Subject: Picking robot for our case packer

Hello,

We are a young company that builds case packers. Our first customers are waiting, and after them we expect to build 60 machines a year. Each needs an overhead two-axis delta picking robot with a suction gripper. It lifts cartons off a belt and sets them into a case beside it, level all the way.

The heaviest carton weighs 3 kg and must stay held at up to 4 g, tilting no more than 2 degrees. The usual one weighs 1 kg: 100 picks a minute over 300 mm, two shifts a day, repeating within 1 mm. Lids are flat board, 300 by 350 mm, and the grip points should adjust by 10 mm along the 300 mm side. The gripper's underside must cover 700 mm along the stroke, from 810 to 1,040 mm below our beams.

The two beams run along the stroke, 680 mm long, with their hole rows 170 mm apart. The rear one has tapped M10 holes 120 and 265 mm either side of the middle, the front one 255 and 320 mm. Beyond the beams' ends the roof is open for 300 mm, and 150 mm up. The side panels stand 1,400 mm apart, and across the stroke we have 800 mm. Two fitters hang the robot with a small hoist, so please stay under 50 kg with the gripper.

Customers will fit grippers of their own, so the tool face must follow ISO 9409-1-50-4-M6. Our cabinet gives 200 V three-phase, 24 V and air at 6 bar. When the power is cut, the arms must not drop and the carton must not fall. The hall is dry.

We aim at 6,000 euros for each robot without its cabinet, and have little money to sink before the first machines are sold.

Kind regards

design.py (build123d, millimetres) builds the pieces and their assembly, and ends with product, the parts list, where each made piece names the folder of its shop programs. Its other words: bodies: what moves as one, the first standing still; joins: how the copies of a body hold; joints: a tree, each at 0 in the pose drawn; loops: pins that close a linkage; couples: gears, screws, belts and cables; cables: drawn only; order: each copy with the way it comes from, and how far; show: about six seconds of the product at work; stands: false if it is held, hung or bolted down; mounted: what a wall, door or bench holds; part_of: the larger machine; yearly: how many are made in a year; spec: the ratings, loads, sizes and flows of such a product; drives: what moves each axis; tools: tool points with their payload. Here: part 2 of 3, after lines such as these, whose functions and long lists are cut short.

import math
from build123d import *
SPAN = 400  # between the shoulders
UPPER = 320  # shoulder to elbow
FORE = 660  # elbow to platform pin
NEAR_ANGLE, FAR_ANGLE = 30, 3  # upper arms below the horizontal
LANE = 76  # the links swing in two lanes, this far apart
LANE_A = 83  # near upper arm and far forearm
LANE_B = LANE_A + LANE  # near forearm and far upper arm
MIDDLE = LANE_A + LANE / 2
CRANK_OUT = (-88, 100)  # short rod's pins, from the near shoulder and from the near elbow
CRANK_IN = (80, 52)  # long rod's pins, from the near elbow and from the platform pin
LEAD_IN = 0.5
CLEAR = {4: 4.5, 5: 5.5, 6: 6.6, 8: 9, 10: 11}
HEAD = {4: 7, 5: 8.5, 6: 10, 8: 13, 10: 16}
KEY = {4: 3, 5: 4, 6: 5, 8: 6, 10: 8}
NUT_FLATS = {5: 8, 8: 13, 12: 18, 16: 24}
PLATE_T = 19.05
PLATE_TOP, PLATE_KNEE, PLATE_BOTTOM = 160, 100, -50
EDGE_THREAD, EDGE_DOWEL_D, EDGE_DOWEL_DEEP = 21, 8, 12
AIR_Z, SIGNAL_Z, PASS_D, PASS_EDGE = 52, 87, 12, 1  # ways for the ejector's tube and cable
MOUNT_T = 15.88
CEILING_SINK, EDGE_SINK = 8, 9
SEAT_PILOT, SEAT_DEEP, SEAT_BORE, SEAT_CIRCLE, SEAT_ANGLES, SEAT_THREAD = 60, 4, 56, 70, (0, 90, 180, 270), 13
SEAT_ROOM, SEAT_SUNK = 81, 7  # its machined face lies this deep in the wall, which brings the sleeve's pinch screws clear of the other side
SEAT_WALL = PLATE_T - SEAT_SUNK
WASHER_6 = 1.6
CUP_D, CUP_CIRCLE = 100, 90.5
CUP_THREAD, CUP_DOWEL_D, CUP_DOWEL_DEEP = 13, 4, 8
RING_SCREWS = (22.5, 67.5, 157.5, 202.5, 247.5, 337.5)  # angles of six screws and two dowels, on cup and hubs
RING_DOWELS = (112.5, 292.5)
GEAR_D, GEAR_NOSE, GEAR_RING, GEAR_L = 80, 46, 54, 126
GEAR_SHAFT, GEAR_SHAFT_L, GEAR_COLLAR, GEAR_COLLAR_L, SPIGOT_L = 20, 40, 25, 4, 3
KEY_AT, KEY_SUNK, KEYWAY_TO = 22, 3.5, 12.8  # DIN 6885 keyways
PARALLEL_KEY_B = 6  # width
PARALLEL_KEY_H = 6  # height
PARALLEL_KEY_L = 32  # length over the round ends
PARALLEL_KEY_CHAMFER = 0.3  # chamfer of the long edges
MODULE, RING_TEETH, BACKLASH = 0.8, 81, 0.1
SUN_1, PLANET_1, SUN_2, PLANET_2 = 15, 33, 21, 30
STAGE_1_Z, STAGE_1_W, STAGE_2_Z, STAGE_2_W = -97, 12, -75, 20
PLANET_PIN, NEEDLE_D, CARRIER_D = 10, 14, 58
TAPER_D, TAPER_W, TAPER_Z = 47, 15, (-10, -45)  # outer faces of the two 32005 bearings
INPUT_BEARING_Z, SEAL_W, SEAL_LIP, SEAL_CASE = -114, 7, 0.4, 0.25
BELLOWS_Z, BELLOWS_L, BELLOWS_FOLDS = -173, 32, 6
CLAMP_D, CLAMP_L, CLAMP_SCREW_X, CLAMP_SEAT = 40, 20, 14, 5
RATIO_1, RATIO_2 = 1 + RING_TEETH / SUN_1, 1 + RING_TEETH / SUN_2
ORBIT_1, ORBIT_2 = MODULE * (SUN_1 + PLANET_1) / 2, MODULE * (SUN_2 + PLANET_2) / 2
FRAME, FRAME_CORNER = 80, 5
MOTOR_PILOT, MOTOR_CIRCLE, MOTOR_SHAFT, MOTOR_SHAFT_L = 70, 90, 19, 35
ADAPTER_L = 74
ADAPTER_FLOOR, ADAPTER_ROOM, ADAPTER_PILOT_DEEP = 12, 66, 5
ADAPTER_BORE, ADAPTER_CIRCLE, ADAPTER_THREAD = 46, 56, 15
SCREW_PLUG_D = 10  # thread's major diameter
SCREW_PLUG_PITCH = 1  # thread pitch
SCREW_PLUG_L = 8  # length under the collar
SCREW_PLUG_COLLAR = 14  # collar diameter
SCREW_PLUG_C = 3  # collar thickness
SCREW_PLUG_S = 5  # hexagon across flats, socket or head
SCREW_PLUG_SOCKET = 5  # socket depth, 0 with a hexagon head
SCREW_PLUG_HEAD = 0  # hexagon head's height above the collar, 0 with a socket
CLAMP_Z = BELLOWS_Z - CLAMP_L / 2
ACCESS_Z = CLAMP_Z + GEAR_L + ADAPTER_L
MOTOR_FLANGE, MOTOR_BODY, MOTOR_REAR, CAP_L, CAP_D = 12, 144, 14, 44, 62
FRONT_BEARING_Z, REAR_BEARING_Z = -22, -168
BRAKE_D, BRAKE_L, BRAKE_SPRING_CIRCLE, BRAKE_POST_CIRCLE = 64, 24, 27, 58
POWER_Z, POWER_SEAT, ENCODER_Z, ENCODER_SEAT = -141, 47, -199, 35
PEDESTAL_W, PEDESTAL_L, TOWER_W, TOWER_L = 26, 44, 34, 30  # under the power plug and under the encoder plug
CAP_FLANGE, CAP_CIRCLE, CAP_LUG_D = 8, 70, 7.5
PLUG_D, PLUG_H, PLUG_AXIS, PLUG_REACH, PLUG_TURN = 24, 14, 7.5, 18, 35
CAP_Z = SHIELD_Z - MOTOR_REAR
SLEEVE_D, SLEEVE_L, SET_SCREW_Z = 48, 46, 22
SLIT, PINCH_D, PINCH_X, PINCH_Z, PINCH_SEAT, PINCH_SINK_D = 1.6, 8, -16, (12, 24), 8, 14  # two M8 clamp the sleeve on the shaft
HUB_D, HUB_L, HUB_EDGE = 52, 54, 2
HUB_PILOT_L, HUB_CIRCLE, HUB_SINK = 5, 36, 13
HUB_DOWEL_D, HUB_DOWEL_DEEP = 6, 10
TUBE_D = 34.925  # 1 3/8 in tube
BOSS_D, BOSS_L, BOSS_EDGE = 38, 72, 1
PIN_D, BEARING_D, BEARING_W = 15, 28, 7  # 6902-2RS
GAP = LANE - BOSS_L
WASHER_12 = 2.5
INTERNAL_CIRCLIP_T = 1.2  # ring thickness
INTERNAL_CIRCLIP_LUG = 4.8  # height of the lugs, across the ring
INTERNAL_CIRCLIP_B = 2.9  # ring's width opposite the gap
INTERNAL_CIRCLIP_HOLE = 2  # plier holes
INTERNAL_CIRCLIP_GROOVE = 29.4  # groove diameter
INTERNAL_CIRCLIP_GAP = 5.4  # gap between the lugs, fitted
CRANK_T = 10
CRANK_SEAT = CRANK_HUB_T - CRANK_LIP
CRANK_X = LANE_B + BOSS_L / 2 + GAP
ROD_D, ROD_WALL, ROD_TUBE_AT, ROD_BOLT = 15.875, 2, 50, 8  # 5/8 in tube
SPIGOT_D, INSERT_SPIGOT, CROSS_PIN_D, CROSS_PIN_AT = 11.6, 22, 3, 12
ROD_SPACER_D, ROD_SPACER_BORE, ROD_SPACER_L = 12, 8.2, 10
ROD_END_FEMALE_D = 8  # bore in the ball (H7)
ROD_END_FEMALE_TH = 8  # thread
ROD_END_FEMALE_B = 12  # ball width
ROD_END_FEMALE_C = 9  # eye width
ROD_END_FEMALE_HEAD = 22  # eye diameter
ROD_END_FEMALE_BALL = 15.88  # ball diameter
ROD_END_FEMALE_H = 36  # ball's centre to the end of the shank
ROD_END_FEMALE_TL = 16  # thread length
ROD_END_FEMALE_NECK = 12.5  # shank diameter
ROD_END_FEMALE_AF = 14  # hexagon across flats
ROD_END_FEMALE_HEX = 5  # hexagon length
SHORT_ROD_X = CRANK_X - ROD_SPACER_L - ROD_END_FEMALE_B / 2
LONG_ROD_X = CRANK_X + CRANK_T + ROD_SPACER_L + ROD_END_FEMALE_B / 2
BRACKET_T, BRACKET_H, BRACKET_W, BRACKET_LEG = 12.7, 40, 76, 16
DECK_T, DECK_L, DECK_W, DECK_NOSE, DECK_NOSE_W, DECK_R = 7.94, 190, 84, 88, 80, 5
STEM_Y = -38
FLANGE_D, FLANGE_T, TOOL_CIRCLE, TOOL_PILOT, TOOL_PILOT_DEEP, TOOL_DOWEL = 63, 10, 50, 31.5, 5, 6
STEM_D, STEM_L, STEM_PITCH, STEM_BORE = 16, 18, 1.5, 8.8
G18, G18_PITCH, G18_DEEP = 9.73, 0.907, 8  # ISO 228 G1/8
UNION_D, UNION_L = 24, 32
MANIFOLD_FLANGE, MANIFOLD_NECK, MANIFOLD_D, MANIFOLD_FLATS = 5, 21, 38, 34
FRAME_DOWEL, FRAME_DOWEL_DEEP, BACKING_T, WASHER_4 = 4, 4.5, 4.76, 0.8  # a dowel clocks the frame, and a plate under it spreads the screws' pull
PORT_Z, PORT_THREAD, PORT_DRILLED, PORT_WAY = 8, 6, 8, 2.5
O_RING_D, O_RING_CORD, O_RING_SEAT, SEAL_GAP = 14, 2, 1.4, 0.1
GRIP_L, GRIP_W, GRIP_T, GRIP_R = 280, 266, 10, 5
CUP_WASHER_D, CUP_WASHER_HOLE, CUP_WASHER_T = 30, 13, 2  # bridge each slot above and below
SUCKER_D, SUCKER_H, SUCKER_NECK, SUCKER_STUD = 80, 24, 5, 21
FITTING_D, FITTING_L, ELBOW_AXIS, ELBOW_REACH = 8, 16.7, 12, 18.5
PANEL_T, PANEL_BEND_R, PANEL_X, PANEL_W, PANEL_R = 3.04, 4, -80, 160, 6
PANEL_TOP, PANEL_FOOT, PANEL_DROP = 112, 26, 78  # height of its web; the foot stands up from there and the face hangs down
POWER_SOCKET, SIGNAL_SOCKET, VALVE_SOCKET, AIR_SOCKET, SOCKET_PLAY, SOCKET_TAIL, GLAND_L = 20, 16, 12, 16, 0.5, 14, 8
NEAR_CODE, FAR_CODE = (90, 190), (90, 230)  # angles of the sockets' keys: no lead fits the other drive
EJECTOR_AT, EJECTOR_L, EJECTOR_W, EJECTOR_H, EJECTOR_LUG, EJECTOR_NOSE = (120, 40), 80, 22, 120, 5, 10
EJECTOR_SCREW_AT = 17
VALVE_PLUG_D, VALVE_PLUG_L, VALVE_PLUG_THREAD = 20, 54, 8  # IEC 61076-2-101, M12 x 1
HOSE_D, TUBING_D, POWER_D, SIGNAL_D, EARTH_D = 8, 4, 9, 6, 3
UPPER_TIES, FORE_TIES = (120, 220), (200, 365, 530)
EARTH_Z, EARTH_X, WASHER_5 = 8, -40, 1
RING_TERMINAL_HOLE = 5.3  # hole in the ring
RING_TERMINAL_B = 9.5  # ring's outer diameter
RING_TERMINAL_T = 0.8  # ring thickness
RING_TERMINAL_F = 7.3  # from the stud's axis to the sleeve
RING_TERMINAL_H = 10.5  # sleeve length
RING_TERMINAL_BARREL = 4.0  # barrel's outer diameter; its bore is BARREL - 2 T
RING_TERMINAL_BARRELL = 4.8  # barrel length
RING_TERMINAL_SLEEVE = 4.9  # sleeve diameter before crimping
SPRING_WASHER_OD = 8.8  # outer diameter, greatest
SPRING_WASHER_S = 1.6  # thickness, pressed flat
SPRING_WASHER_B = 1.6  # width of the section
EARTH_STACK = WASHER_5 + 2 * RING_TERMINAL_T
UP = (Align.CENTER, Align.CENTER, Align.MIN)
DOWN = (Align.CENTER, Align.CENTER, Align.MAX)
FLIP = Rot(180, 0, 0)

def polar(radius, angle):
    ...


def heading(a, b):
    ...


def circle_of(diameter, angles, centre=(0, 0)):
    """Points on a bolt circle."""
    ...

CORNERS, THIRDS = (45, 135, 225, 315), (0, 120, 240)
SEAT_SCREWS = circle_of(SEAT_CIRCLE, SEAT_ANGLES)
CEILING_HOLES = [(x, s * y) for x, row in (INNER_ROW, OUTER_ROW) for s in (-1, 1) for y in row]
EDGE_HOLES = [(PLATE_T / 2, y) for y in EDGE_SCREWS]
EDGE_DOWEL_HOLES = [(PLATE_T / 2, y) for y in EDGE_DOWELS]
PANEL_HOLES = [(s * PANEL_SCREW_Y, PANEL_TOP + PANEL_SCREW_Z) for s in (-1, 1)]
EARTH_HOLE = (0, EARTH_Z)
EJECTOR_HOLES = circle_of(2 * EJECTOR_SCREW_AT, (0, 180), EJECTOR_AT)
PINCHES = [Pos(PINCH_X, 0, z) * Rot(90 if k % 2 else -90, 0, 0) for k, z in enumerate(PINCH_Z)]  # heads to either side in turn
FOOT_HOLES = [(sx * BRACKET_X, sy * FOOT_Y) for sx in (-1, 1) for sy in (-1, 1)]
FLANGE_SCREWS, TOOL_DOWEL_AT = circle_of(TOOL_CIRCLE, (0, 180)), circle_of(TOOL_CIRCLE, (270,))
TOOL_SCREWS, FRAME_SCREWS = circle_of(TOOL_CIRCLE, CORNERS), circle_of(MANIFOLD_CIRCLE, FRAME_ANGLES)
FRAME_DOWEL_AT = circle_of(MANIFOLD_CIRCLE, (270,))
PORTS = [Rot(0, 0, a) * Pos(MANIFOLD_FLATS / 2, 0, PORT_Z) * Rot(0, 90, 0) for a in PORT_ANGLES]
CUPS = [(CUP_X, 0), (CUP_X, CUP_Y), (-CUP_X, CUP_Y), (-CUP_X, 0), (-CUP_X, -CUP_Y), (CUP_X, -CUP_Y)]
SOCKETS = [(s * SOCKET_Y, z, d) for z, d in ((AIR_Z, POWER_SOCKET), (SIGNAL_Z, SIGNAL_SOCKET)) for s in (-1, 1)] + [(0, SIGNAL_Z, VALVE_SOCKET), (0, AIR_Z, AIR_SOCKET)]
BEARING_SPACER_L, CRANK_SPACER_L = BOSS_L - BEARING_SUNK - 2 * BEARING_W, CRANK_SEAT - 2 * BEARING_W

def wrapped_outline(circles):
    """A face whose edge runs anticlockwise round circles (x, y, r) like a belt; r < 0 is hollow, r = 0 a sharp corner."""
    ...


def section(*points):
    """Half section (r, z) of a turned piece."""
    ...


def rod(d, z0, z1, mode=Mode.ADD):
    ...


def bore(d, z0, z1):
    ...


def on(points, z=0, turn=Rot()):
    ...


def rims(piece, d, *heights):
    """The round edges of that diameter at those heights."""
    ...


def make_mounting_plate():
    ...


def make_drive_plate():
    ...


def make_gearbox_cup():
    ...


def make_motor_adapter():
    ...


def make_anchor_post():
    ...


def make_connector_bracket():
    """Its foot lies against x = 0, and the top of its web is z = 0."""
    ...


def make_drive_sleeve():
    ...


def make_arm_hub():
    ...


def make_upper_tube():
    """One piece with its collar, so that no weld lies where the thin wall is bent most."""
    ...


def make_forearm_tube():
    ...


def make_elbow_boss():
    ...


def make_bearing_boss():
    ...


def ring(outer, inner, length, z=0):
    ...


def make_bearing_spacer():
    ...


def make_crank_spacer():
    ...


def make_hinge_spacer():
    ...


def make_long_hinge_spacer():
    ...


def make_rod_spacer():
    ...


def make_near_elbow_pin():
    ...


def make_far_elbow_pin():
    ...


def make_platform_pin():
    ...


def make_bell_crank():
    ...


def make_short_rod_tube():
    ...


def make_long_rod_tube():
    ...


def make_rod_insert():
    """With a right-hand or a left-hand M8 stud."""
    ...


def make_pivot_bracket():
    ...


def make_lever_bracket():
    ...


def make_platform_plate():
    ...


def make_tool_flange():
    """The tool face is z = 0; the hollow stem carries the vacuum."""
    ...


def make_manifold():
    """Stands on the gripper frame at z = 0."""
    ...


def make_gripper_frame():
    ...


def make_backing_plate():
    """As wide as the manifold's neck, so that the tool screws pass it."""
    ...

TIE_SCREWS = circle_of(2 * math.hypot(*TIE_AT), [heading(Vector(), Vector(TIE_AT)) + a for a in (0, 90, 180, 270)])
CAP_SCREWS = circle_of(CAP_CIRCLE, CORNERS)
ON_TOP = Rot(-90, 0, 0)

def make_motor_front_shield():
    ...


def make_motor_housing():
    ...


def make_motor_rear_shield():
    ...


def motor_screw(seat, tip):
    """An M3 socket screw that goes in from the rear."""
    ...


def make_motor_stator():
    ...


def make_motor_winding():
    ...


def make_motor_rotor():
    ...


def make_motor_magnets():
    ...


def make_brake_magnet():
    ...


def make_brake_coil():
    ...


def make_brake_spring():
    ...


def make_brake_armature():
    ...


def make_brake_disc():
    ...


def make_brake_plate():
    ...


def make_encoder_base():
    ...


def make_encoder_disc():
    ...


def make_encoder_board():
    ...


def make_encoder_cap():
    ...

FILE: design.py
def motor_socket(base):
    """The plug seats on z = 0; a key stands inside an M18 x 1 shell."""
    with BuildPart() as socket:
        if base:
            for z, length in ((-base, PEDESTAL_L), (0, PEDESTAL_W)):
                with BuildSketch(Plane.XY.offset(z)):
                    RectangleRounded(PEDESTAL_W, length, 3)
            loft()
            bore(18, -base, -2)
        rod(18, 0, 6)
        bore(14, 2, 6)
        with Locations((0, 7, 2)):
            Box(2, 2, 4, align=UP)  # key
    return socket.part


def make_motor_plug():
    with BuildPart() as plug:
        rod(PLUG_D, 0, PLUG_H)
        fillet(rims(plug, PLUG_D, PLUG_H), 2.5)
        with Locations(Pos(0, 0, PLUG_AXIS) * Rot(0, 90, 0)):
            rod(POWER_D + 2, 0, PLUG_REACH)
        bore(18, 0, 6)
    return plug.part


def bearing_ring(inner, outer, width, inside, z=0):
    """One of the two rings of a sealed ball bearing."""
    split = inner + 0.32 * (outer - inner)
    with BuildPart() as piece:
        rod(split if inside else outer, z, z + width)
        bore(inner if inside else split + 0.5, z, z + width)
        if not inside:
            chamfer(rims(piece, outer, z, z + width), 0.3)
    return piece.part


def lip_seal(shaft, outer, z):
    """Drawn free: the lip presses on the shaft, and the rubber-covered case in its bore."""
    r, R = shaft / 2, outer / 2 + SEAL_CASE
    with BuildPart() as seal:
        revolve(section((R, z), (R, z + SEAL_W), (r + 1, z + SEAL_W), (r - SEAL_LIP, z + 2), (r + 1, z + 1), (r + 2.5, z + SEAL_W - 1.5), (R - 1.5, z + SEAL_W - 1.5), (R - 1.5, z)), Axis.Z)
    return seal.part


# ---------------------------------------------------------------- bought planetary gearbox


def gear_outline(teeth, z, internal=False, turn=0):
    """Involute teeth of 20 degrees, the first at `turn`; internal gives the room inside a ring gear."""
    pitch = MODULE * teeth / 2
    base = pitch * math.cos(math.radians(20))
    root, tip = (pitch - 0.85 * MODULE, pitch + 1.25 * MODULE) if internal else (pitch - 1.25 * MODULE, pitch + MODULE)

    def involute(r):
        a = math.acos(min(base / r, 1))
        return math.tan(a) - a

    def flank(r):
        return math.degrees((math.pi * MODULE + (BACKLASH if internal else -BACKLASH)) / (4 * pitch) + involute(pitch) - involute(r))

    radii = sorted({root, max(root, base), pitch, (pitch + tip) / 2, tip})
    tooth = [(r, -flank(r)) for r in radii] + [(r, flank(r)) for r in radii[::-1]]
    return Face(Wire.make_polygon([polar(r, turn + a + k * 360 / teeth) + Vector(0, 0, z) for k in range(teeth) for r, a in tooth]))


def make_gearbox_nose():
    with BuildPart() as nose:
        rod(GEAR_D, -GEAR_NOSE, 0)
        rod(SEAT_PILOT, 0, SPIGOT_L)
        chamfer(rims(nose, GEAR_D, 0, -GEAR_NOSE) + rims(nose, SEAT_PILOT, SPIGOT_L), LEAD_IN)
        bore(41, -GEAR_NOSE, 0)
        bore(TAPER_D, TAPER_Z[0] - TAPER_W, SPIGOT_L)
        bore(TAPER_D, -GEAR_NOSE, TAPER_Z[1] + TAPER_W)
        with on(SEAT_SCREWS):
            bore(6, -SEAT_THREAD, 0)
    return nose.part


def make_ring_gear():
    back = -GEAR_NOSE - GEAR_RING
    with BuildPart() as gear:
        rod(GEAR_D, back, -GEAR_NOSE)
        chamfer(rims(gear, GEAR_D, -GEAR_NOSE), LEAD_IN)
        extrude(gear_outline(RING_TEETH, back, internal=True), GEAR_RING, mode=Mode.SUBTRACT)
    return gear.part


def make_gearbox_cover():
    front = -GEAR_NOSE - GEAR_RING
    with BuildPart() as cover:
        rod(GEAR_D, -GEAR_L, front)
        rod(ADAPTER_BORE, -GEAR_L - SPIGOT_L, -GEAR_L)
        chamfer(rims(cover, ADAPTER_BORE, -GEAR_L - SPIGOT_L), LEAD_IN)
        bore(40, -GEAR_L - SPIGOT_L, front)
        bore(47, INPUT_BEARING_Z, front)
        with on(circle_of(ADAPTER_CIRCLE, CORNERS), -GEAR_L):
            bore(5, 0, 10)
    return cover.part


def make_output_shaft():
    """One piece with the carrier of the second stage."""
    web = STAGE_2_Z + STAGE_2_W + 0.5
    with BuildPart() as shaft:
        rod(GEAR_SHAFT, 0, GEAR_SHAFT_L)
        chamfer(rims(shaft, GEAR_SHAFT, GEAR_SHAFT_L), 1)
        rod(GEAR_COLLAR, TAPER_Z[1], GEAR_COLLAR_L)
        rod(31, web, TAPER_Z[1])
        rod(CARRIER_D, web, -GEAR_NOSE - 1)
        with on(circle_of(2 * ORBIT_2, THIRDS)):
            rod(PLANET_PIN, STAGE_2_Z, web)
        bore(6, GEAR_SHAFT_L - 17, GEAR_SHAFT_L)
        with BuildSketch(Plane.YZ.offset(GEAR_SHAFT / 2 - KEY_SUNK)):
            with Locations((0, KEY_AT)):
                SlotOverall(PARALLEL_KEY_L, PARALLEL_KEY_B, rotation=90)
        extrude(amount=PARALLEL_KEY_B, mode=Mode.SUBTRACT)
    return shaft.part


def make_carrier():
    """Carrier of the first stage, with the sun of the second."""
    back, front = STAGE_1_Z + STAGE_1_W + 0.5, STAGE_2_Z - 0.5
    with BuildPart() as carrier:
        rod(CARRIER_D, back, front)
        extrude(gear_outline(SUN_2, front, turn=180), STAGE_2_W + 0.5)
        with on(circle_of(2 * ORBIT_1, THIRDS)):
            rod(PLANET_PIN, STAGE_1_Z, back)
    return carrier.part


def planet(teeth, width):
    with BuildPart() as gear:
        extrude(gear_outline(teeth, 0), width)
        bore(NEEDLE_D + 0.04, 0, width)
    return gear.part


def make_sun_shaft():
    flange = BELLOWS_Z + BELLOWS_L
    with BuildPart() as shaft:
        extrude(gear_outline(SUN_1, STAGE_1_Z - 2), STAGE_1_W + 2)
        rod(30, INPUT_BEARING_Z + 12, STAGE_1_Z - 2)
        rod(25, flange, INPUT_BEARING_Z + 12)
        rod(34, flange, flange + 6)
    return shaft.part


def make_bellows():
    step = BELLOWS_L / (2 * BELLOWS_FOLDS)
    wave = [(19 if k % 2 else 14, BELLOWS_Z + k * step) for k in range(2 * BELLOWS_FOLDS + 1)]
    with BuildPart() as bellows:
        revolve(section(*wave, *[(r - 1.2, z) for r, z in wave[::-1]]), Axis.Z)
    return bellows.part


def make_clamp_hub():
    with BuildPart() as hub:
        Cylinder(CLAMP_D / 2, CLAMP_L)
        Hole(MOTOR_SHAFT / 2)
        Box(CLAMP_D / 2, 1.5, CLAMP_L, align=(Align.MIN, Align.CENTER, Align.CENTER), mode=Mode.SUBTRACT)
        with Locations(Pos(CLAMP_SCREW_X, 0, 0) * ON_TOP):
            bore(5, -CLAMP_D / 2, 0)
            bore(CLEAR[5], 0, CLAMP_SEAT)
            bore(9, CLAMP_SEAT, CLAMP_D / 2)
    return hub.part


def make_taper_cup():
    """The bearing's outer face is z = 0."""
    with BuildPart() as cup:
        revolve(section((TAPER_D / 2, -3.5), (22, -3.5), (19, -TAPER_W), (TAPER_D / 2, -TAPER_W)), Axis.Z)
    return cup.part


def make_taper_cone():
    with BuildPart() as cone:
        revolve(section((GEAR_COLLAR / 2, 0), (18, 0), (18, -2.5), (21.95, -3.5), (19.2, -14), (15.5, -13), (15.5, -TAPER_W), (GEAR_COLLAR / 2, -TAPER_W)), Axis.Z)
    return cone.part


# ---------------------------------------------------------------- standard parts


def cap_screw(d, length):
    with BuildPart() as screw:
        rod(HEAD[d], 0, d)
        rod(d, -length, 0)
        chamfer(rims(screw, HEAD[d], d), 0.1 * d)
        chamfer(rims(screw, d, -length), min(0.12 * d, 0.6))
        with BuildSketch(Plane.XY.offset(d)):
            RegularPolygon(KEY[d] / 2, 6, major_radius=False)
        extrude(amount=-0.55 * d, mode=Mode.SUBTRACT)
    return screw.part


def button_screw(d, length):
    head, high, key = {5: (9.5, 2.75, 3), 8: (14, 4.4, 5)}[d]
    with BuildPart() as screw:
        with BuildSketch(Plane.XZ):
            with BuildLine():
                Polyline((0.45 * d, high), (0, high), (0, 0), (head / 2, 0), (head / 2, 0.4))
                RadiusArc((head / 2, 0.4), (0.45 * d, high), -d)
            make_face()
        revolve(axis=Axis.Z)
        rod(d, -length, 0)
        chamfer(rims(screw, d, -length), 0.6)
        with BuildSketch(Plane.XY.offset(high)):
            RegularPolygon(key / 2, 6, major_radius=False)
        extrude(amount=-0.6 * high, mode=Mode.SUBTRACT)
    return screw.part


def set_screw(d, length):
    with BuildPart() as screw:
        rod(d, -length, 0)
        chamfer(rims(screw, d, -length), 0.6)
        with BuildSketch():
            RegularPolygon(d / 4, 6, major_radius=False)
        extrude(amount=-0.65 * d, mode=Mode.SUBTRACT)
    return screw.part


def nut(d, high, collar=0, flats=None):
    r = (flats or NUT_FLATS[d]) / 2
    with BuildPart() as piece:
        with BuildSketch():
            RegularPolygon(r, 6, major_radius=False)
        extrude(amount=high)
        revolve(section((0, 0), (r - 0.1, 0), (1.2 * r, 0.15 * r), (1.2 * r, high - 0.15 * r), (r - 0.1, high), (0, high)), Axis.Z, mode=Mode.INTERSECT)
        if collar:
            with Locations((0, 0, high)):
                Cone(0.94 * r, 0.8 * r, collar, align=UP)  # holds the nylon ring
        bore(d, 0, high + collar)
    return piece.part


def dowel(d, length):
    with BuildPart() as pin:
        rod(d, 0, length)
        chamfer(rims(pin, d, 0, length), 0.1 * d)
    return pin.part


def make_parallel_key_key():
    with BuildPart() as key:
        with BuildSketch():
            SlotOverall(PARALLEL_KEY_L, PARALLEL_KEY_B)
        extrude(amount=PARALLEL_KEY_H)
        chamfer(key.faces().sort_by(Axis.Z)[0].edges() + key.faces().sort_by(Axis.Z)[-1].edges(), PARALLEL_KEY_CHAMFER)
    return key.part


def make_rod_end_female_body():
    with BuildPart() as body:
        with Locations(Location((0, 0, 0), (90, 0, 0))):
            Cylinder(ROD_END_FEMALE_HEAD / 2, ROD_END_FEMALE_C)
        fillet(body.edges().filter_by(GeomType.CIRCLE), ROD_END_FEMALE_C * 0.15)
        with Locations((0, 0, -ROD_END_FEMALE_H)):
            Cylinder(ROD_END_FEMALE_NECK / 2, ROD_END_FEMALE_H - ROD_END_FEMALE_BALL / 4 - ROD_END_FEMALE_HEAD / 4, align=(Align.CENTER, Align.CENTER, Align.MIN))
        with BuildSketch(Plane.XY.offset(-ROD_END_FEMALE_H)):
            RegularPolygon(ROD_END_FEMALE_AF / 2, 6, major_radius=False)
        extrude(amount=ROD_END_FEMALE_HEX)
        with Locations((0, 0, -ROD_END_FEMALE_H)):
            Cylinder(ROD_END_FEMALE_TH / 2, ROD_END_FEMALE_TL, align=(Align.CENTER, Align.CENTER, Align.MIN), mode=Mode.SUBTRACT)  # tapped
        with Locations(Location((0, ROD_END_FEMALE_C / 2, 0), (90, 0, 0)), Location((0, -ROD_END_FEMALE_C / 2, 0), (90, 0, 0))):
            Cylinder(ROD_END_FEMALE_BALL * 0.35 + ROD_END_FEMALE_HEAD * 0.15, ROD_END_FEMALE_C * 0.1, mode=Mode.SUBTRACT)  # the race lies a little below the eye's faces
        Sphere(ROD_END_FEMALE_BALL / 2 + 0.03, mode=Mode.SUBTRACT)
    return body.part


def make_rod_end_female_ball():
    with BuildPart() as ball:
        Sphere(ROD_END_FEMALE_BALL / 2)
        Box(ROD_END_FEMALE_BALL, ROD_END_FEMALE_B, ROD_END_FEMALE_BALL, mode=Mode.INTERSECT)
        with Locations(Location((0, 0, 0), (90, 0, 0))):
            Cylinder(ROD_END_FEMALE_D / 2, ROD_END_FEMALE_B, mode=Mode.SUBTRACT)
    return ball.part


def make_suction_cup():
    """Hangs from z = 0, the underside of its lower washer."""
    r, top, lip = SUCKER_D / 2, -SUCKER_NECK, -SUCKER_NECK - SUCKER_H
    with BuildPart() as cup:
        with BuildSketch(Plane.XZ) as wall:
            Polygon((6, top), (6, top - 5), (r - 4, top - 8), (r - 2, lip), (r, lip), (r, top - 3), (16, top), align=None)
            fillet(wall.vertices().sort_by_distance((r, top - 3, 0))[0], 16)
            fillet(wall.vertices().sort_by_distance((r - 4, top - 8, 0))[0], 13)
        revolve(axis=Axis.Z)
    return cup.part


def make_cup_stem():
    with BuildPart() as stem:
        with BuildSketch():
            RegularPolygon(NUT_FLATS[12] / 2, 6, major_radius=False)
        extrude(amount=-SUCKER_NECK)
        rod(12, -SUCKER_NECK - 5, SUCKER_STUD)
        bore(3, -SUCKER_NECK - 5, SUCKER_STUD)
        bore(5, SUCKER_STUD - PORT_THREAD, SUCKER_STUD)
    return stem.part


def make_tube_fitting():
    with BuildPart() as fitting:
        rod(FITTING_D, 0, FITTING_L - 2.2)
        rod(FITTING_D - 1, 0, FITTING_L)
        rod(5, -4, 0)
        bore(TUBING_D + 0.2, 2, FITTING_L)
        with BuildSketch(Plane.XY.offset(2)):
            RegularPolygon(PORT_WAY / 2, 6, major_radius=False)
        extrude(amount=-6, mode=Mode.SUBTRACT)  # the key's socket is the air way
    return fitting.part


def make_tube_elbow():
    along = Pos(0, 0, ELBOW_AXIS) * Rot(0, 90, 0)
    with BuildPart() as elbow:
        with BuildSketch():
            RegularPolygon(4, 6, major_radius=False)
        extrude(amount=4)
        rod(5, -4, 0)
        rod(11.5, 4, ELBOW_AXIS + 6)
        fillet(rims(elbow, 11.5, ELBOW_AXIS + 6), 2)
        with Locations(along):
            rod(9, 0, ELBOW_REACH - 2.2)
            rod(7.5, 0, ELBOW_REACH)
            bore(TUBING_D + 0.2, 3.5, ELBOW_REACH)
            bore(2.4, 0, ELBOW_REACH)
        bore(2.5, -4, ELBOW_AXIS + 1.5)
    return elbow.part


def make_vacuum_union():
    with BuildPart() as union:
        with BuildSketch():
            RegularPolygon(8.5, 6, major_radius=False)
        extrude(amount=5)
        rod(UNION_D, 5, UNION_L - 3)
        chamfer(rims(union, UNION_D, 5, UNION_L - 3), 2)
        rod(13, 5, UNION_L)
        rod(G18, -6, 0)
        bore(6, -6, UNION_L)
        bore(HOSE_D + 0.2, UNION_L - 18, UNION_L)
    return union.part


def make_o_ring():
    with BuildPart() as seal:
        with BuildSketch(Plane.XZ):
            with Locations(((O_RING_D + O_RING_CORD) / 2, 0)):
                Circle(O_RING_CORD / 2)
        revolve(axis=Axis.Z)
    return seal.part


def make_screw_plug_plug():
    with BuildPart() as plug:
        Cylinder(SCREW_PLUG_D / 2, SCREW_PLUG_L, align=(Align.CENTER, Align.CENTER, Align.MAX))
        chamfer(plug.edges().group_by(Axis.Z)[0], 0.7 * SCREW_PLUG_PITCH)
        with BuildSketch():  # the undercut where the thread runs out
            Circle(SCREW_PLUG_D / 2 + 1)
            Circle(SCREW_PLUG_D / 2 - 0.8 * SCREW_PLUG_PITCH, mode=Mode.SUBTRACT)
        extrude(amount=-1.5 * SCREW_PLUG_PITCH, mode=Mode.SUBTRACT)
        Cylinder(SCREW_PLUG_COLLAR / 2, SCREW_PLUG_C, align=(Align.CENTER, Align.CENTER, Align.MIN))
        chamfer(plug.edges().group_by(Axis.Z)[-1], 0.5)
        if SCREW_PLUG_HEAD:
            with BuildPart(mode=Mode.PRIVATE) as head:
                with BuildSketch(Plane.XY.offset(SCREW_PLUG_C)):
                    RegularPolygon(SCREW_PLUG_S / 2, 6, major_radius=False)
                extrude(amount=SCREW_PLUG_HEAD)
                with Locations((0, 0, SCREW_PLUG_C)):  # the corners are turned off at 30 degrees
                    Cone(SCREW_PLUG_S * 0.475 + 1.732 * SCREW_PLUG_HEAD, SCREW_PLUG_S * 0.475, SCREW_PLUG_HEAD, align=(Align.CENTER, Align.CENTER, Align.MIN), mode=Mode.INTERSECT)
            add(head.part)
        if SCREW_PLUG_SOCKET:
            with BuildSketch(Plane.XY.offset(SCREW_PLUG_C)):
                RegularPolygon(SCREW_PLUG_S / 2, 6, major_radius=False)
            extrude(amount=-SCREW_PLUG_SOCKET, mode=Mode.SUBTRACT)
    return plug.part


def make_internal_circlip_ring():
    outer = INTERNAL_CIRCLIP_GROOVE / 2  # it presses on the groove's floor
    reach, across = outer - INTERNAL_CIRCLIP_LUG + INTERNAL_CIRCLIP_HOLE, INTERNAL_CIRCLIP_GAP / 2 + INTERNAL_CIRCLIP_HOLE  # a plier hole from the middle of the ring, and of the gap
    turn = math.asin(across / reach)
    with BuildPart() as ring:
        with BuildSketch() as flat:
            Circle(outer + INTERNAL_CIRCLIP_B)
            with Locations((0, -0.2 * INTERNAL_CIRCLIP_B)):
                Circle(outer - 0.8 * INTERNAL_CIRCLIP_B, mode=Mode.SUBTRACT)  # off centre: the ring thins towards its lugs
            with Locations(Location((0, 0, 0), (0, 0, math.degrees(turn)))):
                with Locations((-INTERNAL_CIRCLIP_GAP / 4, -outer)):
                    Rectangle(2 * INTERNAL_CIRCLIP_HOLE + INTERNAL_CIRCLIP_GAP / 2, 2 * INTERNAL_CIRCLIP_LUG)
            mirror(about=Plane.YZ)
            Circle(outer, mode=Mode.INTERSECT)
            Rectangle(INTERNAL_CIRCLIP_GAP, 2 * outer, align=(Align.CENTER, Align.MAX), mode=Mode.SUBTRACT)
            fillet(flat.vertices(), 0.2 * INTERNAL_CIRCLIP_B)
            with Locations(*[(side * across, -reach * math.cos(turn)) for side in (-1, 1)]):
                Circle(INTERNAL_CIRCLIP_HOLE / 2, mode=Mode.SUBTRACT)  # for the pliers
        extrude(amount=INTERNAL_CIRCLIP_T)
    return ring.part


def make_ring_terminal_terminal():
    with BuildPart() as terminal:
        with BuildSketch():
            Circle(RING_TERMINAL_B / 2)
            with Locations((RING_TERMINAL_F / 2 - 0.1, 0)):
                Rectangle(RING_TERMINAL_F - 0.2, 0.85 * RING_TERMINAL_BARREL)  # the neck, which runs into the barrel
            Circle(RING_TERMINAL_HOLE / 2, mode=Mode.SUBTRACT)
        extrude(amount=RING_TERMINAL_T)
        with BuildSketch(Plane.YZ.offset(RING_TERMINAL_F - 0.8)):
            with Locations((0, RING_TERMINAL_BARREL / 2)):
                Circle(RING_TERMINAL_BARREL / 2)
                Circle(RING_TERMINAL_BARREL / 2 - RING_TERMINAL_T, mode=Mode.SUBTRACT)
        extrude(amount=RING_TERMINAL_BARRELL)
    return terminal.part


def make_ring_terminal_sleeve():
    with BuildPart() as sleeve:
        with BuildSketch(Plane.YZ.offset(RING_TERMINAL_F)):
            with Locations((0, RING_TERMINAL_BARREL / 2)):
                Circle(RING_TERMINAL_SLEEVE / 2)
                Circle(RING_TERMINAL_BARREL / 2 + 0.03, mode=Mode.SUBTRACT)
        extrude(amount=RING_TERMINAL_H)
        fillet(sleeve.edges().filter_by(GeomType.CIRCLE).group_by(Axis.X)[-1].sort_by(SortBy.RADIUS)[-1], 0.2)
    return sleeve.part


def make_spring_washer_washer():
    with BuildPart() as washer:
        Cylinder(SPRING_WASHER_OD / 2, SPRING_WASHER_S, align=(Align.CENTER, Align.CENTER, Align.MIN))
        Cylinder(SPRING_WASHER_OD / 2 - SPRING_WASHER_B, 3 * SPRING_WASHER_S, mode=Mode.SUBTRACT)
        with Locations(Location((SPRING_WASHER_OD / 2, 0, SPRING_WASHER_S / 2), (30, 0, 0))):  # the slanting split
            Box(SPRING_WASHER_OD / 2, 0.12 * SPRING_WASHER_B + 0.1, 4 * SPRING_WASHER_S, mode=Mode.SUBTRACT)
    return washer.part


def panel_socket(d, pins=0, keys=(90,), through=0):
    """Its flange bears on the panel at z = 0; the threaded tail points to -z."""
    with BuildPart() as socket:
        with BuildSketch():
            RegularPolygon(d / 2 + 2.5, 6, major_radius=False)
        extrude(amount=4)
        rod(d + 2, 4, 16)
        rod(d, -SOCKET_TAIL, 0)
        if through:
            bore(through + 0.2, -SOCKET_TAIL, 16)
        else:
            rod(d - 4, -SOCKET_TAIL - GLAND_L, 0)  # the gland grips the cable
            bore(d - 2, 8, 16)
            with Locations(*[Rot(0, 0, a) * Pos(d / 2 - 1, 0, 8) for a in keys]):
                Box(2, 2, 8, align=UP)
            with on(circle_of(d / 2, range(0, 360, 360 // pins))):
                rod(1.5, 8, 14)
    return socket.part


VALVE_NOSE = Pos(-EJECTOR_L / 2 - EJECTOR_NOSE, 0, SIGNAL_Z - PLATE_TOP) * Rot(0, -90, 0)


def make_ejector():
    """Hangs from z = 0; supply port and valve plug at -x, vacuum port at +x, silencer below."""
    with BuildPart() as ejector:
        Box(EJECTOR_L, EJECTOR_W, EJECTOR_H, align=DOWN)
        fillet(ejector.edges().filter_by(Axis.Z), 3)
        Box(14, 2 * EJECTOR_SCREW_AT + 12, EJECTOR_LUG, align=DOWN)
        rod(14, -EJECTOR_H - 22, -EJECTOR_H)
        with Locations(VALVE_NOSE):
            rod(VALVE_SOCKET, -EJECTOR_NOSE, 0)
            bore(VALVE_SOCKET - 3, -VALVE_PLUG_THREAD, 0)
            with Locations((VALVE_SOCKET / 2 - 1.5, 0)):
                Box(2, 1.5, VALVE_PLUG_THREAD, align=DOWN)  # key
        with Locations(Pos(0, 0, AIR_Z - PLATE_TOP) * Rot(0, 90, 0)):
            rod(14, -EJECTOR_L / 2 - EJECTOR_NOSE, EJECTOR_L / 2 + EJECTOR_NOSE)
            for s in (-1, 1):
                bore(HOSE_D + 0.2, s * (EJECTOR_L / 2 - 10), s * (EJECTOR_L / 2 + EJECTOR_NOSE))
        with on(circle_of(2 * EJECTOR_SCREW_AT, (90, 270))):
            bore(CLEAR[4], -EJECTOR_LUG, 0)
    return ejector.part


def make_valve_plug():
    """Seats on the end of the ejector's socket at z = 0."""
    back = VALVE_PLUG_L - VALVE_PLUG_THREAD
    with BuildPart() as plug:
        rod(VALVE_PLUG_D, -VALVE_PLUG_THREAD, 4)  # coupling nut
        rod(VALVE_PLUG_D - 2, 4, back - 10)
        chamfer(rims(plug, VALVE_PLUG_D - 2, back - 10), 2)
        rod(VALVE_SOCKET, 4, back)  # the gland grips the cable
        bore(VALVE_SOCKET, -VALVE_PLUG_THREAD, 0)
    return plug.part


def make_hose_tie():
    """Round an arm tube along z and the hose beside it on +x."""
    hose = (TUBE_D + HOSE_D) / 2 + 0.2
    with BuildPart() as tie:
        extrude(wrapped_outline([(0, 0, TUBE_D / 2 + 1), (hose, 0, HOSE_D / 2 + 1.2)]), 2.4, both=True)
        extrude(wrapped_outline([(0, 0, TUBE_D / 2), (hose, 0, HOSE_D / 2 + 0.2)]), 2.4, both=True, mode=Mode.SUBTRACT)
    return tie.part


# ---------------------------------------------------------------- the pose

NEAR_TURN, FAR_TURN = 180 + NEAR_ANGLE, -FAR_ANGLE
ELBOW_SPAN = Vector(SPAN, 0) + polar(UPPER, FAR_TURN) - polar(UPPER, NEAR_TURN)
FORE_DIP = math.degrees(math.acos(ELBOW_SPAN.length / 2 / FORE))
NEAR_FORE_TURN, FAR_FORE_TURN = heading(Vector(), ELBOW_SPAN) - FORE_DIP, heading(Vector(), ELBOW_SPAN) + 180 + FORE_DIP
GRIPPER_DROP = BRACKET_H + DECK_T + FLANGE_T + MANIFOLD_FLANGE + MANIFOLD_NECK + GRIP_T + CUP_WASHER_T + SUCKER_NECK + SUCKER_H
HEIGHT = GRIPPER_DROP - (polar(UPPER, NEAR_TURN) + polar(FORE, NEAR_FORE_TURN)).Y  # of the shoulders above the cups' lips
NEAR, FAR = Vector(-SPAN / 2, HEIGHT), Vector(SPAN / 2, HEIGHT)
NEAR_ELBOW, FAR_ELBOW = NEAR + polar(UPPER, NEAR_TURN), FAR + polar(UPPER, FAR_TURN)
PIVOT = NEAR_ELBOW + polar(FORE, NEAR_FORE_TURN)
ANCHOR, CRANK_TOP = NEAR + Vector(CRANK_OUT), NEAR_ELBOW + Vector(CRANK_OUT)
CRANK_TAIL, LEVER_TIP = NEAR_ELBOW + Vector(CRANK_IN), PIVOT + Vector(CRANK_IN)


def at(x, place, turn=0):
    """A frame on a hinge line: its z is the product's x, and its x points `turn` degrees from the product's y."""
    way = polar(1, turn)
    return Location(Plane((x, place.X, place.Y), x_dir=(0, way.X, way.Y), z_dir=(1, 0, 0)))


def spots(frames, points, z=0, turn=Rot()):
    return [frame * Pos(x, y, z) * turn for frame in frames for x, y in points]


def shoulder_moves(y, depth):
    angles = []
    for side in (-1, 1):
        out = side * y - SPAN / 2
        reach = math.hypot(out, depth)
        angles.append(math.degrees(math.atan2(depth, out) - math.acos((UPPER**2 + reach**2 - FORE**2) / (2 * UPPER * reach))))
    return {"near shoulder": round(angles[0] - NEAR_ANGLE, 1), "far shoulder": round(angles[1] - FAR_ANGLE, 1)}


TURNS = (NEAR_TURN, FAR_TURN)
PLATE = at(0, Vector(0, HEIGHT))
MOUNT = Pos(0, 0, HEIGHT + PLATE_TOP)
CUP = at(PLATE_T, FAR)
GEARBOXES = [at(SEAT_SUNK, NEAR), at(SEAT_SUNK + LANE, FAR)]
ADAPTERS = MOTORS = [g * Pos(0, 0, -GEAR_L - ADAPTER_L) for g in GEARBOXES]
OUTPUTS = [g * Rot(0, 0, t) for g, t in zip(GEARBOXES, TURNS)]
CARRIERS = [g * Rot(0, 0, t * RATIO_2) for g, t in zip(GEARBOXES, TURNS)]
SUNS = [g * Rot(0, 0, t * RATIO_2 * RATIO_1) for g, t in zip(GEARBOXES, TURNS)]
PLANETS_1 = [c * Rot(0, 0, a) * Pos(ORBIT_1, 0, STAGE_1_Z) * Rot(0, 0, -t * RATIO_2 * RING_TEETH / PLANET_1) for c, t in zip(CARRIERS, TURNS) for a in THIRDS]
PLANETS_2 = [c * Rot(0, 0, a) * Pos(ORBIT_2, 0, STAGE_2_Z) * Rot(0, 0, -t * RING_TEETH / PLANET_2) for c, t in zip(OUTPUTS, TURNS) for a in THIRDS]
TAPERS = [g * p for g in GEARBOXES for p in (Pos(0, 0, TAPER_Z[0]), Pos(0, 0, TAPER_Z[1]) * FLIP)]
POWER_SEATS = [m * Pos(0, POWER_SEAT, POWER_Z) * ON_TOP for m in MOTORS]
ENCODER_SEATS = [m * Pos(0, ENCODER_SEAT, ENCODER_Z) * ON_TOP for m in MOTORS]
PLUGS = [seat * Rot(0, 0, PLUG_TURN - 90) for seat in POWER_SEATS + ENCODER_SEATS]
SLEEVES = [o * Pos(0, 0, GEAR_COLLAR_L) for o in OUTPUTS]
HUBS = [s * Pos(0, 0, SLEEVE_L) for s in SLEEVES]
ARMS = [at(LANE_A, NEAR, NEAR_TURN), at(LANE_B, FAR, FAR_TURN)]
FOREARMS = [at(LANE_B, NEAR_ELBOW, NEAR_FORE_TURN), at(LANE_A, FAR_ELBOW, FAR_FORE_TURN)]
BOSSES = [link * Pos(x, 0) * turn for link, turn in zip(FOREARMS, (Rot(), FLIP)) for x in (0, FORE)]  # fixed bearings away from the middle
CRANK = at(CRANK_X, NEAR_ELBOW)
FLOATING = spots(BOSSES, [(0, 0)], -BOSS_L / 2)
FIXED = spots(FLOATING, [(0, 0)], BEARING_W + BEARING_SPACER_L)

BEARINGS = [place for pair in zip(FLOATING, FIXED) for place in pair] + [CRANK, CRANK * Pos(0, 0, CRANK_SEAT - BEARING_W)]
INSIDE_X, BETWEEN_X, OUTSIDE_X = LANE_A - BOSS_L / 2 - GAP, MIDDLE - GAP / 2, CRANK_X - GAP
SPACERS = [at(BETWEEN_X, place) for place in (NEAR_ELBOW, FAR_ELBOW, PIVOT)]
PIN_SEATS = [at(INSIDE_X + GAP, NEAR_ELBOW) * FLIP, at(INSIDE_X, FAR_ELBOW) * FLIP, at(INSIDE_X - BRACKET_T, PIVOT) * FLIP]
RODS = [at(SHORT_ROD_X, ANCHOR, NEAR_TURN), at(LONG_ROD_X, CRANK_TAIL, NEAR_FORE_TURN)]
RIGHT_ENDS = RODS
LEFT_ENDS = [r * Pos(length, 0, 0) * Rot(0, 0, 180) for r, length in zip(RODS, (UPPER, FORE))]
INSERT_PLACE = Location(Plane((ROD_TUBE_AT, 0, 0), x_dir=(0, 1, 0), z_dir=(-1, 0, 0)))
EYE_PLACE = Location(Plane((0, 0, 0), x_dir=(0, -1, 0), z_dir=(-1, 0, 0)))
JAM_PLACE = Pos(ROD_END_FEMALE_H, 0, 0) * Rot(0, 90, 0)
DECK = Pos(MIDDLE, PIVOT.X, PIVOT.Y - BRACKET_H - DECK_T)
TOOL = DECK * Pos(0, STEM_Y, -FLANGE_T)
UNION = TOOL * Pos(0, 0, FLANGE_T + STEM_L)
MANIFOLD = TOOL * Pos(0, 0, -MANIFOLD_FLANGE - MANIFOLD_NECK)
GRIPPER = MANIFOLD * Pos(0, 0, -GRIP_T)
OUTLETS = [MANIFOLD * port for port in PORTS]
BACKING = GRIPPER * Pos(0, 0, -BACKING_T)
SUCKERS = spots([GRIPPER], CUPS, -CUP_WASHER_T)
ELBOWS = [GRIPPER * Pos(x, y, SUCKER_STUD - CUP_WASHER_T) * Rot(0, 0, heading(Vector(x, y), Vector())) for x, y in CUPS]
PANEL = [at(PANEL_X, Vector(y, HEIGHT + z)) * FLIP for y, z, _ in SOCKETS]
PANEL_BACK = Pos(0, 0, -PANEL_T) * FLIP
TIES = [link * Location(Plane((x, 0, 0), x_dir=(0, 0, 1), z_dir=(1, 0, 0))) for link, ties in ((ARMS[1], UPPER_TIES), (FOREARMS[1], FORE_TIES)) for x in ties]
BRACKET = Pos(0, 0, HEIGHT + PANEL_TOP)
EARTHS = [PLATE * Pos(*EARTH_HOLE) * FLIP, BRACKET * Pos(EARTH_X, 0, -PANEL_T) * FLIP]
LUGS = [earth * Pos(0, 0, WASHER_5 + k * RING_TERMINAL_T) * Rot(0, 0, a) for earth, turns in zip(EARTHS, ((180, -115), (90, -90))) for k, a in enumerate(turns)]
CIRCLIPS = [fixed * Pos(0, 0, z) for fixed in FIXED for z in (-INTERNAL_CIRCLIP_T, BEARING_W)] + [BEARINGS[-1] * Pos(0, 0, -INTERNAL_CIRCLIP_T)]
EJECTOR = MOUNT * Pos(*EJECTOR_AT) * Rot(0, 0, 90)


def each(places, piece):
    return [place * piece for place in places]


if __name__ == "__main__":
    assembly = Compound(children=[
        PLATE * make_drive_plate(),  # Drive plate-1
        MOUNT * make_mounting_plate(),  # Mounting plate-1
        *each(spots([MOUNT], EDGE_HOLES, MOUNT_T - EDGE_SINK), cap_screw(8, 20)),  # Plate screw
        *each(spots([MOUNT], EDGE_DOWEL_HOLES, -EDGE_DOWEL_DEEP), dowel(EDGE_DOWEL_D, 24)),  # Plate dowel
        *each(spots([MOUNT], CEILING_HOLES, CEILING_SINK, FLIP), cap_screw(10, 25)),  # Ceiling screw
        CUP * make_gearbox_cup(),  # Gearbox cup-1
        *each(spots([CUP], circle_of(CUP_CIRCLE, RING_SCREWS), -PLATE_T, FLIP), cap_screw(5, 30)),  # Cup screw
        *each(spots([CUP], circle_of(CUP_CIRCLE, RING_DOWELS), CUP_DOWEL_DEEP, FLIP), dowel(CUP_DOWEL_D, 20)),  # Cup dowel
        at(PLATE_T, ANCHOR) * make_anchor_post(),  # Anchor post-1
        *each([*PIN_SEATS, at(0, ANCHOR) * FLIP], ring(24, 13, WASHER_12)),  # Washer
        *each(spots(PIN_SEATS, [(0, 0)], WASHER_12), nut(12, 10.8, 3.6)),  # Pin nut
        at(-WASHER_12, ANCHOR) * FLIP * nut(12, 10.8, 3.6),  # Post nut-1

        *each(GEARBOXES, make_gearbox_nose()),  # Gearbox nose
        *each(GEARBOXES, make_ring_gear()),  # Ring gear
        *each(GEARBOXES, make_gearbox_cover()),  # Gearbox cover
        *each(OUTPUTS, make_output_shaft()),  # Output shaft
        *each(TAPERS, make_taper_cup()),  # Taper bearing cup
        *each(TAPERS, make_taper_cone()),  # Taper bearing cone
        *each(GEARBOXES, ring(36, GEAR_COLLAR, 5, TAPER_Z[0])),  # Preload nut
        *each(GEARBOXES, lip_seal(GEAR_COLLAR, TAPER_D, SPIGOT_L - SEAL_W)),  # Output seal
        *each(PLANETS_2, planet(PLANET_2, STAGE_2_W)),  # Output planet
        *each(PLANETS_2, ring(NEEDLE_D, PLANET_PIN, STAGE_2_W)),  # Output needle bearing
        *each(CARRIERS, make_carrier()),  # Planet carrier
        *each(PLANETS_1, planet(PLANET_1, STAGE_1_W)),  # Input planet
        *each(PLANETS_1, ring(NEEDLE_D, PLANET_PIN, STAGE_1_W)),  # Input needle bearing
        *each(SUNS, make_sun_shaft()),  # Sun shaft
        *each(GEARBOXES, bearing_ring(25, 47, 12, False, INPUT_BEARING_Z)),  # Input bearing outer
        *each(GEARBOXES, bearing_ring(25, 47, 12, True, INPUT_BEARING_Z)),  # Input bearing inner
        *each(GEARBOXES, lip_seal(25, 40, -GEAR_L)),  # Input seal
        *each(GEARBOXES, make_bellows()),  # Bellows
        *each(spots(GEARBOXES, [(0, 0)], CLAMP_Z), make_clamp_hub()),  # Clamp hub
        *each(spots(GEARBOXES, [(CLAMP_SCREW_X, CLAMP_SEAT)], CLAMP_Z, ON_TOP), cap_screw(5, 16)),  # Clamp screw
        *each(spots(GEARBOXES, SEAT_SCREWS, SEAT_WALL), ring(12, 6.4, WASHER_6)),  # Gearbox washer
        *each(spots(GEARBOXES, SEAT_SCREWS, SEAT_WALL + WASHER_6), cap_screw(6, 25)),  # Gearbox screw
        *each(ADAPTERS, make_motor_adapter()),  # Motor adapter
        *each(spots(ADAPTERS, circle_of(ADAPTER_CIRCLE, CORNERS), ADAPTER_L - ADAPTER_FLOOR, FLIP), cap_screw(5, 20)),  # Adapter screw
        *each(spots(ADAPTERS, [(CLAMP_SCREW_X, FRAME / 2)], ACCESS_Z, ON_TOP), make_screw_plug_plug()),  # Access plug

        *each(MOTORS, make_motor_front_shield()),  # Motor front shield
        *each(MOTORS, make_motor_housing()),  # Motor housing
        *each(MOTORS, make_motor_rear_shield()),  # Motor rear shield
        *each(spots(MOTORS, TIE_SCREWS), motor_screw(CAP_Z, -5)),  # Motor tie rod
        *each(MOTORS, make_motor_stator()),  # Motor stator
        *each(MOTORS, make_motor_winding()),  # Motor winding
        *each(MOTORS, make_motor_rotor()),  # Motor rotor
        *each(MOTORS, make_motor_magnets()),  # Motor magnets
        *each(MOTORS, bearing_ring(20, 47, 14, False, FRONT_BEARING_Z)),  # Motor front bearing outer
        *each(MOTORS, bearing_ring(20, 47, 14, True, FRONT_BEARING_Z)),  # Motor front bearing inner
        *each(MOTORS, bearing_ring(15, 35, 11, False, REAR_BEARING_Z)),  # Motor rear bearing outer
        *each(MOTORS, bearing_ring(15, 35, 11, True, REAR_BEARING_Z)),  # Motor rear bearing inner
        *each(MOTORS, lip_seal(20, 35, SPIGOT_L - SEAL_W)),  # Motor seal
        *each(MOTORS, make_brake_magnet()),  # Brake magnet
        *each(MOTORS, make_brake_coil()),  # Brake coil
        *each(spots(MOTORS, circle_of(BRAKE_SPRING_CIRCLE, THIRDS)), make_brake_spring()),  # Brake spring
        *each(MOTORS, make_brake_armature()),  # Brake armature
        *each(MOTORS, make_brake_disc()),  # Brake disc
        *each(MOTORS, make_brake_plate()),  # Brake plate
        *each(MOTORS, make_encoder_base()),  # Encoder base
        *each(MOTORS, make_encoder_disc()),  # Encoder disc
        *each(MOTORS, make_encoder_board()),  # Encoder board
        *each(MOTORS, make_encoder_cap()),  # Encoder cap
        *each(spots(MOTORS, CAP_SCREWS), motor_screw(CAP_Z - CAP_FLANGE, CAP_Z + 6)),  # Encoder cap screw
        *each(POWER_SEATS, motor_socket(POWER_SEAT - FRAME / 2)),  # Motor power socket
        *each(ENCODER_SEATS, motor_socket(0)),  # Motor encoder socket
        *each(PLUGS[:2], make_motor_plug()),  # Power plug
        *each(PLUGS[2:], make_motor_plug()),  # Encoder plug
        *each(spots(MOTORS, circle_of(MOTOR_CIRCLE, CORNERS), -MOTOR_FLANGE, FLIP), cap_screw(6, 25)),  # Motor screw

        *each(spots(OUTPUTS, [(GEAR_SHAFT / 2 - KEY_SUNK, 0)], KEY_AT, Rot(0, 90, 0)), make_parallel_key_key()),  # Key
        *each(SLEEVES, make_drive_sleeve()),  # Drive sleeve
        *each([s * p * Pos(0, 0, PINCH_SEAT) for s in SLEEVES for p in PINCHES], cap_screw(PINCH_D, 20)),  # Pinch screw
        *each(spots(SLEEVES, [(GEAR_SHAFT / 2 - KEY_SUNK + PARALLEL_KEY_H + 10, 0)], SET_SCREW_Z, Rot(0, 90, 0)), set_screw(6, 10)),  # Set screw
        *each(spots(HUBS, circle_of(HUB_CIRCLE, RING_DOWELS), -HUB_DOWEL_DEEP), dowel(HUB_DOWEL_D, 20)),  # Hub dowel
        *each(HUBS, make_arm_hub()),  # Arm hub
        *each(spots(HUBS, circle_of(HUB_CIRCLE, RING_SCREWS), HUB_L - HUB_SINK), cap_screw(6, 50)),  # Hub screw
        *each(spots(HUBS, [(0, 0)], HUB_L - HUB_SINK), cap_screw(6, 65)),  # Shaft screw
        *each(ARMS, make_upper_tube()),  # Upper tube
        *each(spots(ARMS, [(UPPER, 0)]), make_elbow_boss()),  # Elbow boss
        *each(FOREARMS, make_forearm_tube()),  # Forearm tube
        *each(BOSSES, make_bearing_boss()),  # Bearing boss
        *each(BEARINGS, bearing_ring(PIN_D, BEARING_D, BEARING_W, False)),  # Hinge bearing outer
        *each(BEARINGS, bearing_ring(PIN_D, BEARING_D, BEARING_W, True)),  # Hinge bearing inner
        *each(spots(FLOATING, [(0, 0)], BEARING_W), make_bearing_spacer()),  # Bearing spacer
        *each(SPACERS, make_hinge_spacer()),  # Hinge spacer
        *each(spots(FIXED, [(0, 0)], BEARING_W), make_long_hinge_spacer()),  # Long hinge spacer
        CRANK * Pos(0, 0, BEARING_W) * make_crank_spacer(),  # Crank spacer-1
        *each(CIRCLIPS, make_internal_circlip_ring()),  # Circlip
        at(CRANK_X + CRANK_SEAT, NEAR_ELBOW) * make_near_elbow_pin(),  # Near elbow pin-1
        at(OUTSIDE_X, FAR_ELBOW) * make_far_elbow_pin(),  # Far elbow pin-1
        at(CRANK_X + BRACKET_T, PIVOT) * make_platform_pin(),  # Platform pin-1

        CRANK * make_bell_crank(),  # Bell crank-1
        RODS[0] * make_short_rod_tube(),  # Short rod tube-1
        RODS[1] * make_long_rod_tube(),  # Long rod tube-1
        *each([e * INSERT_PLACE for e in RIGHT_ENDS], make_rod_insert()),  # Right-hand insert
        *each([e * INSERT_PLACE for e in LEFT_ENDS], make_rod_insert()),  # Left-hand insert
        *each(spots(RIGHT_ENDS + LEFT_ENDS, [(ROD_TUBE_AT + CROSS_PIN_AT, 0)], -8), dowel(CROSS_PIN_D, 16)),  # Cross pin
        *each([e * JAM_PLACE for e in RIGHT_ENDS], nut(ROD_BOLT, 4)),  # Right-hand jam nut
        *each([e * JAM_PLACE for e in LEFT_ENDS], nut(ROD_BOLT, 4)),  # Left-hand jam nut
        *each([e * EYE_PLACE for e in RIGHT_ENDS], make_rod_end_female_body()),  # Right-hand rod end
        *each([e * EYE_PLACE for e in RIGHT_ENDS], make_rod_end_female_ball()),  # Right-hand ball
        *each([e * EYE_PLACE for e in LEFT_ENDS], make_rod_end_female_body()),  # Left-hand rod end
        *each([e * EYE_PLACE for e in LEFT_ENDS], make_rod_end_female_ball()),  # Left-hand ball
        *each([at(CRANK_X - ROD_SPACER_L, CRANK_TOP), at(CRANK_X + CRANK_T, CRANK_TAIL), at(CRANK_X + CRANK_T, LEVER_TIP)], make_rod_spacer()),  # Rod spacer
        at(SHORT_ROD_X + ROD_END_FEMALE_B / 2, ANCHOR) * cap_screw(ROD_BOLT, 20),  # Anchor screw-1
        at(SHORT_ROD_X - ROD_END_FEMALE_B / 2, CRANK_TOP) * FLIP * cap_screw(ROD_BOLT, 45),  # Crank screw-1
        *each([at(CRANK_X, p) * FLIP for p in (CRANK_TAIL, LEVER_TIP)], button_screw(ROD_BOLT, 45)),  # Long rod screw
        *each([at(CRANK_X + CRANK_T, CRANK_TOP), *[at(LONG_ROD_X + ROD_END_FEMALE_B / 2, p) for p in (CRANK_TAIL, LEVER_TIP)]], nut(ROD_BOLT, 6.8, 2.4)),  # Rod nut

        at(INSIDE_X - BRACKET_T, PIVOT) * make_pivot_bracket(),  # Pivot bracket-1
        at(CRANK_X, PIVOT) * make_lever_bracket(),  # Lever bracket-1
        DECK * make_platform_plate(),  # Platform plate-1
        *each(spots([DECK], FOOT_HOLES, 0, FLIP), cap_screw(6, 20)),  # Bracket screw
        TOOL * make_tool_flange(),  # Tool flange-1
        *each(spots([TOOL], FLANGE_SCREWS, FLANGE_T + DECK_T), button_screw(5, 16)),  # Flange screw
        TOOL * Pos(0, 0, FLANGE_T + DECK_T) * nut(STEM_D, 8),  # Stem nut-1
        UNION * make_vacuum_union(),  # Vacuum union-1
        *each(spots([TOOL], TOOL_DOWEL_AT, FLANGE_T, FLIP), dowel(TOOL_DOWEL, 14)),  # Tool dowel
        TOOL * Pos(0, 0, TOOL_PILOT_DEEP - (O_RING_SEAT + SEAL_GAP) / 2) * make_o_ring(),  # O-ring-1
        MANIFOLD * make_manifold(),  # Manifold-1
        *each(spots([TOOL], TOOL_SCREWS, -MANIFOLD_FLANGE, FLIP), cap_screw(6, 14)),  # Tool screw
        *each(OUTLETS, make_tube_fitting()),  # Tube fitting
        GRIPPER * make_gripper_frame(),  # Gripper frame-1
        *each(spots([MANIFOLD], FRAME_DOWEL_AT, FRAME_DOWEL_DEEP, FLIP), dowel(FRAME_DOWEL, 12)),  # Frame dowel
        BACKING * make_backing_plate(),  # Backing plate-1
        *each(spots([BACKING], FRAME_SCREWS, -WASHER_4), ring(9, 4.3, WASHER_4)),  # Frame washer
        *each(spots([BACKING], FRAME_SCREWS, -WASHER_4, FLIP), cap_screw(4, 25)),  # Frame screw
        *each(SUCKERS, make_suction_cup()),  # Suction cup
        *each(SUCKERS, make_cup_stem()),  # Cup stem
        *each(SUCKERS + spots([GRIPPER], CUPS, GRIP_T), ring(CUP_WASHER_D, CUP_WASHER_HOLE, CUP_WASHER_T)),  # Cup washer
        *each(spots([GRIPPER], CUPS, GRIP_T + CUP_WASHER_T), nut(12, 6)),  # Cup nut
        *each(ELBOWS, make_tube_elbow()),  # Tube elbow

        BRACKET * make_connector_bracket(),  # Connector bracket-1
        *each(spots([PLATE], PANEL_HOLES, -PANEL_T, FLIP), cap_screw(5, 16)),  # Panel screw
        PANEL[0] * panel_socket(POWER_SOCKET, 8, NEAR_CODE),  # Power connector-1
        PANEL[1] * panel_socket(POWER_SOCKET, 8, FAR_CODE),  # Far power connector-1
        PANEL[2] * panel_socket(SIGNAL_SOCKET, 6, NEAR_CODE),  # Signal connector-1
        PANEL[3] * panel_socket(SIGNAL_SOCKET, 6, FAR_CODE),  # Far signal connector-1
        PANEL[4] * panel_socket(VALVE_SOCKET, 5),  # Valve connector-1
        PANEL[5] * panel_socket(AIR_SOCKET, through=HOSE_D),  # Air bulkhead-1
        *each([p * PANEL_BACK for p in PANEL[:2]], nut(POWER_SOCKET, 4, flats=24)),  # Power connector nut
        *each([PANEL[k] * PANEL_BACK for k in (2, 3, 5)], nut(SIGNAL_SOCKET, 4, flats=19)),  # Panel nut
        PANEL[4] * PANEL_BACK * nut(VALVE_SOCKET, 4, flats=15),  # Valve connector nut-1
        *each(EARTHS, ring(10, 5.3, WASHER_5)),  # Earth washer
        *each(LUGS, make_ring_terminal_terminal()),  # Earth terminal
        *each(LUGS, make_ring_terminal_sleeve()),  # Terminal sleeve
        *each(spots(EARTHS, [(0, 0)], EARTH_STACK), make_spring_washer_washer()),  # Spring washer
        *each(spots(EARTHS, [(0, 0)], EARTH_STACK + SPRING_WASHER_S), cap_screw(5, 14)),  # Earth screw
        BRACKET * Pos(EARTH_X, 0, 0) * nut(5, 4.7),  # Earth nut-1
        EJECTOR * make_ejector(),  # Ejector-1
        EJECTOR * VALVE_NOSE * make_valve_plug(),  # Valve plug-1
        *each(spots([MOUNT], EJECTOR_HOLES, -EJECTOR_LUG, FLIP), cap_screw(4, 16)),  # Ejector screw
        *each(TIES, make_hose_tie()),  # Hose tie
    ])


# ---------------------------------------------------------------- the product

BLACK, MOTOR_BLACK, BRIGHT, BRONZE = "#15181d paint", "#1b1d22 paint", "aluminium", "#7d7468 anodised aluminium"
ALUMINIUM, STAINLESS, ALLOY, STEEL = "aluminium 6061-T6", "stainless steel 303", "alloy steel 42CrMo4", "structural steel S355"
MOTOR = "AC servo motor 80 frame, 200 V 1 kW, 3.2 N m at 3000 rpm, 24 V brake, 17 bit multi-turn absolute encoder with battery backup, thermal protector"
GEARBOX = "planetary gearbox 80, two stages, 31:1, 120 N m rated and 216 N m accelerating, 4 arcmin, with bellows coupling"
SUCKER = "silicone suction cup 80 mm on an M12 stem, 170 N"
LUG = "crimp ring terminal M5, blue, 1.5-2.5 mm2"
X, Y, Z = Vector(1, 0, 0), Vector(0, 1, 0), Vector(0, 0, 1)


def point(frame, *local):
    return [round(v, 3) for v in (frame * Pos(*local)).position]
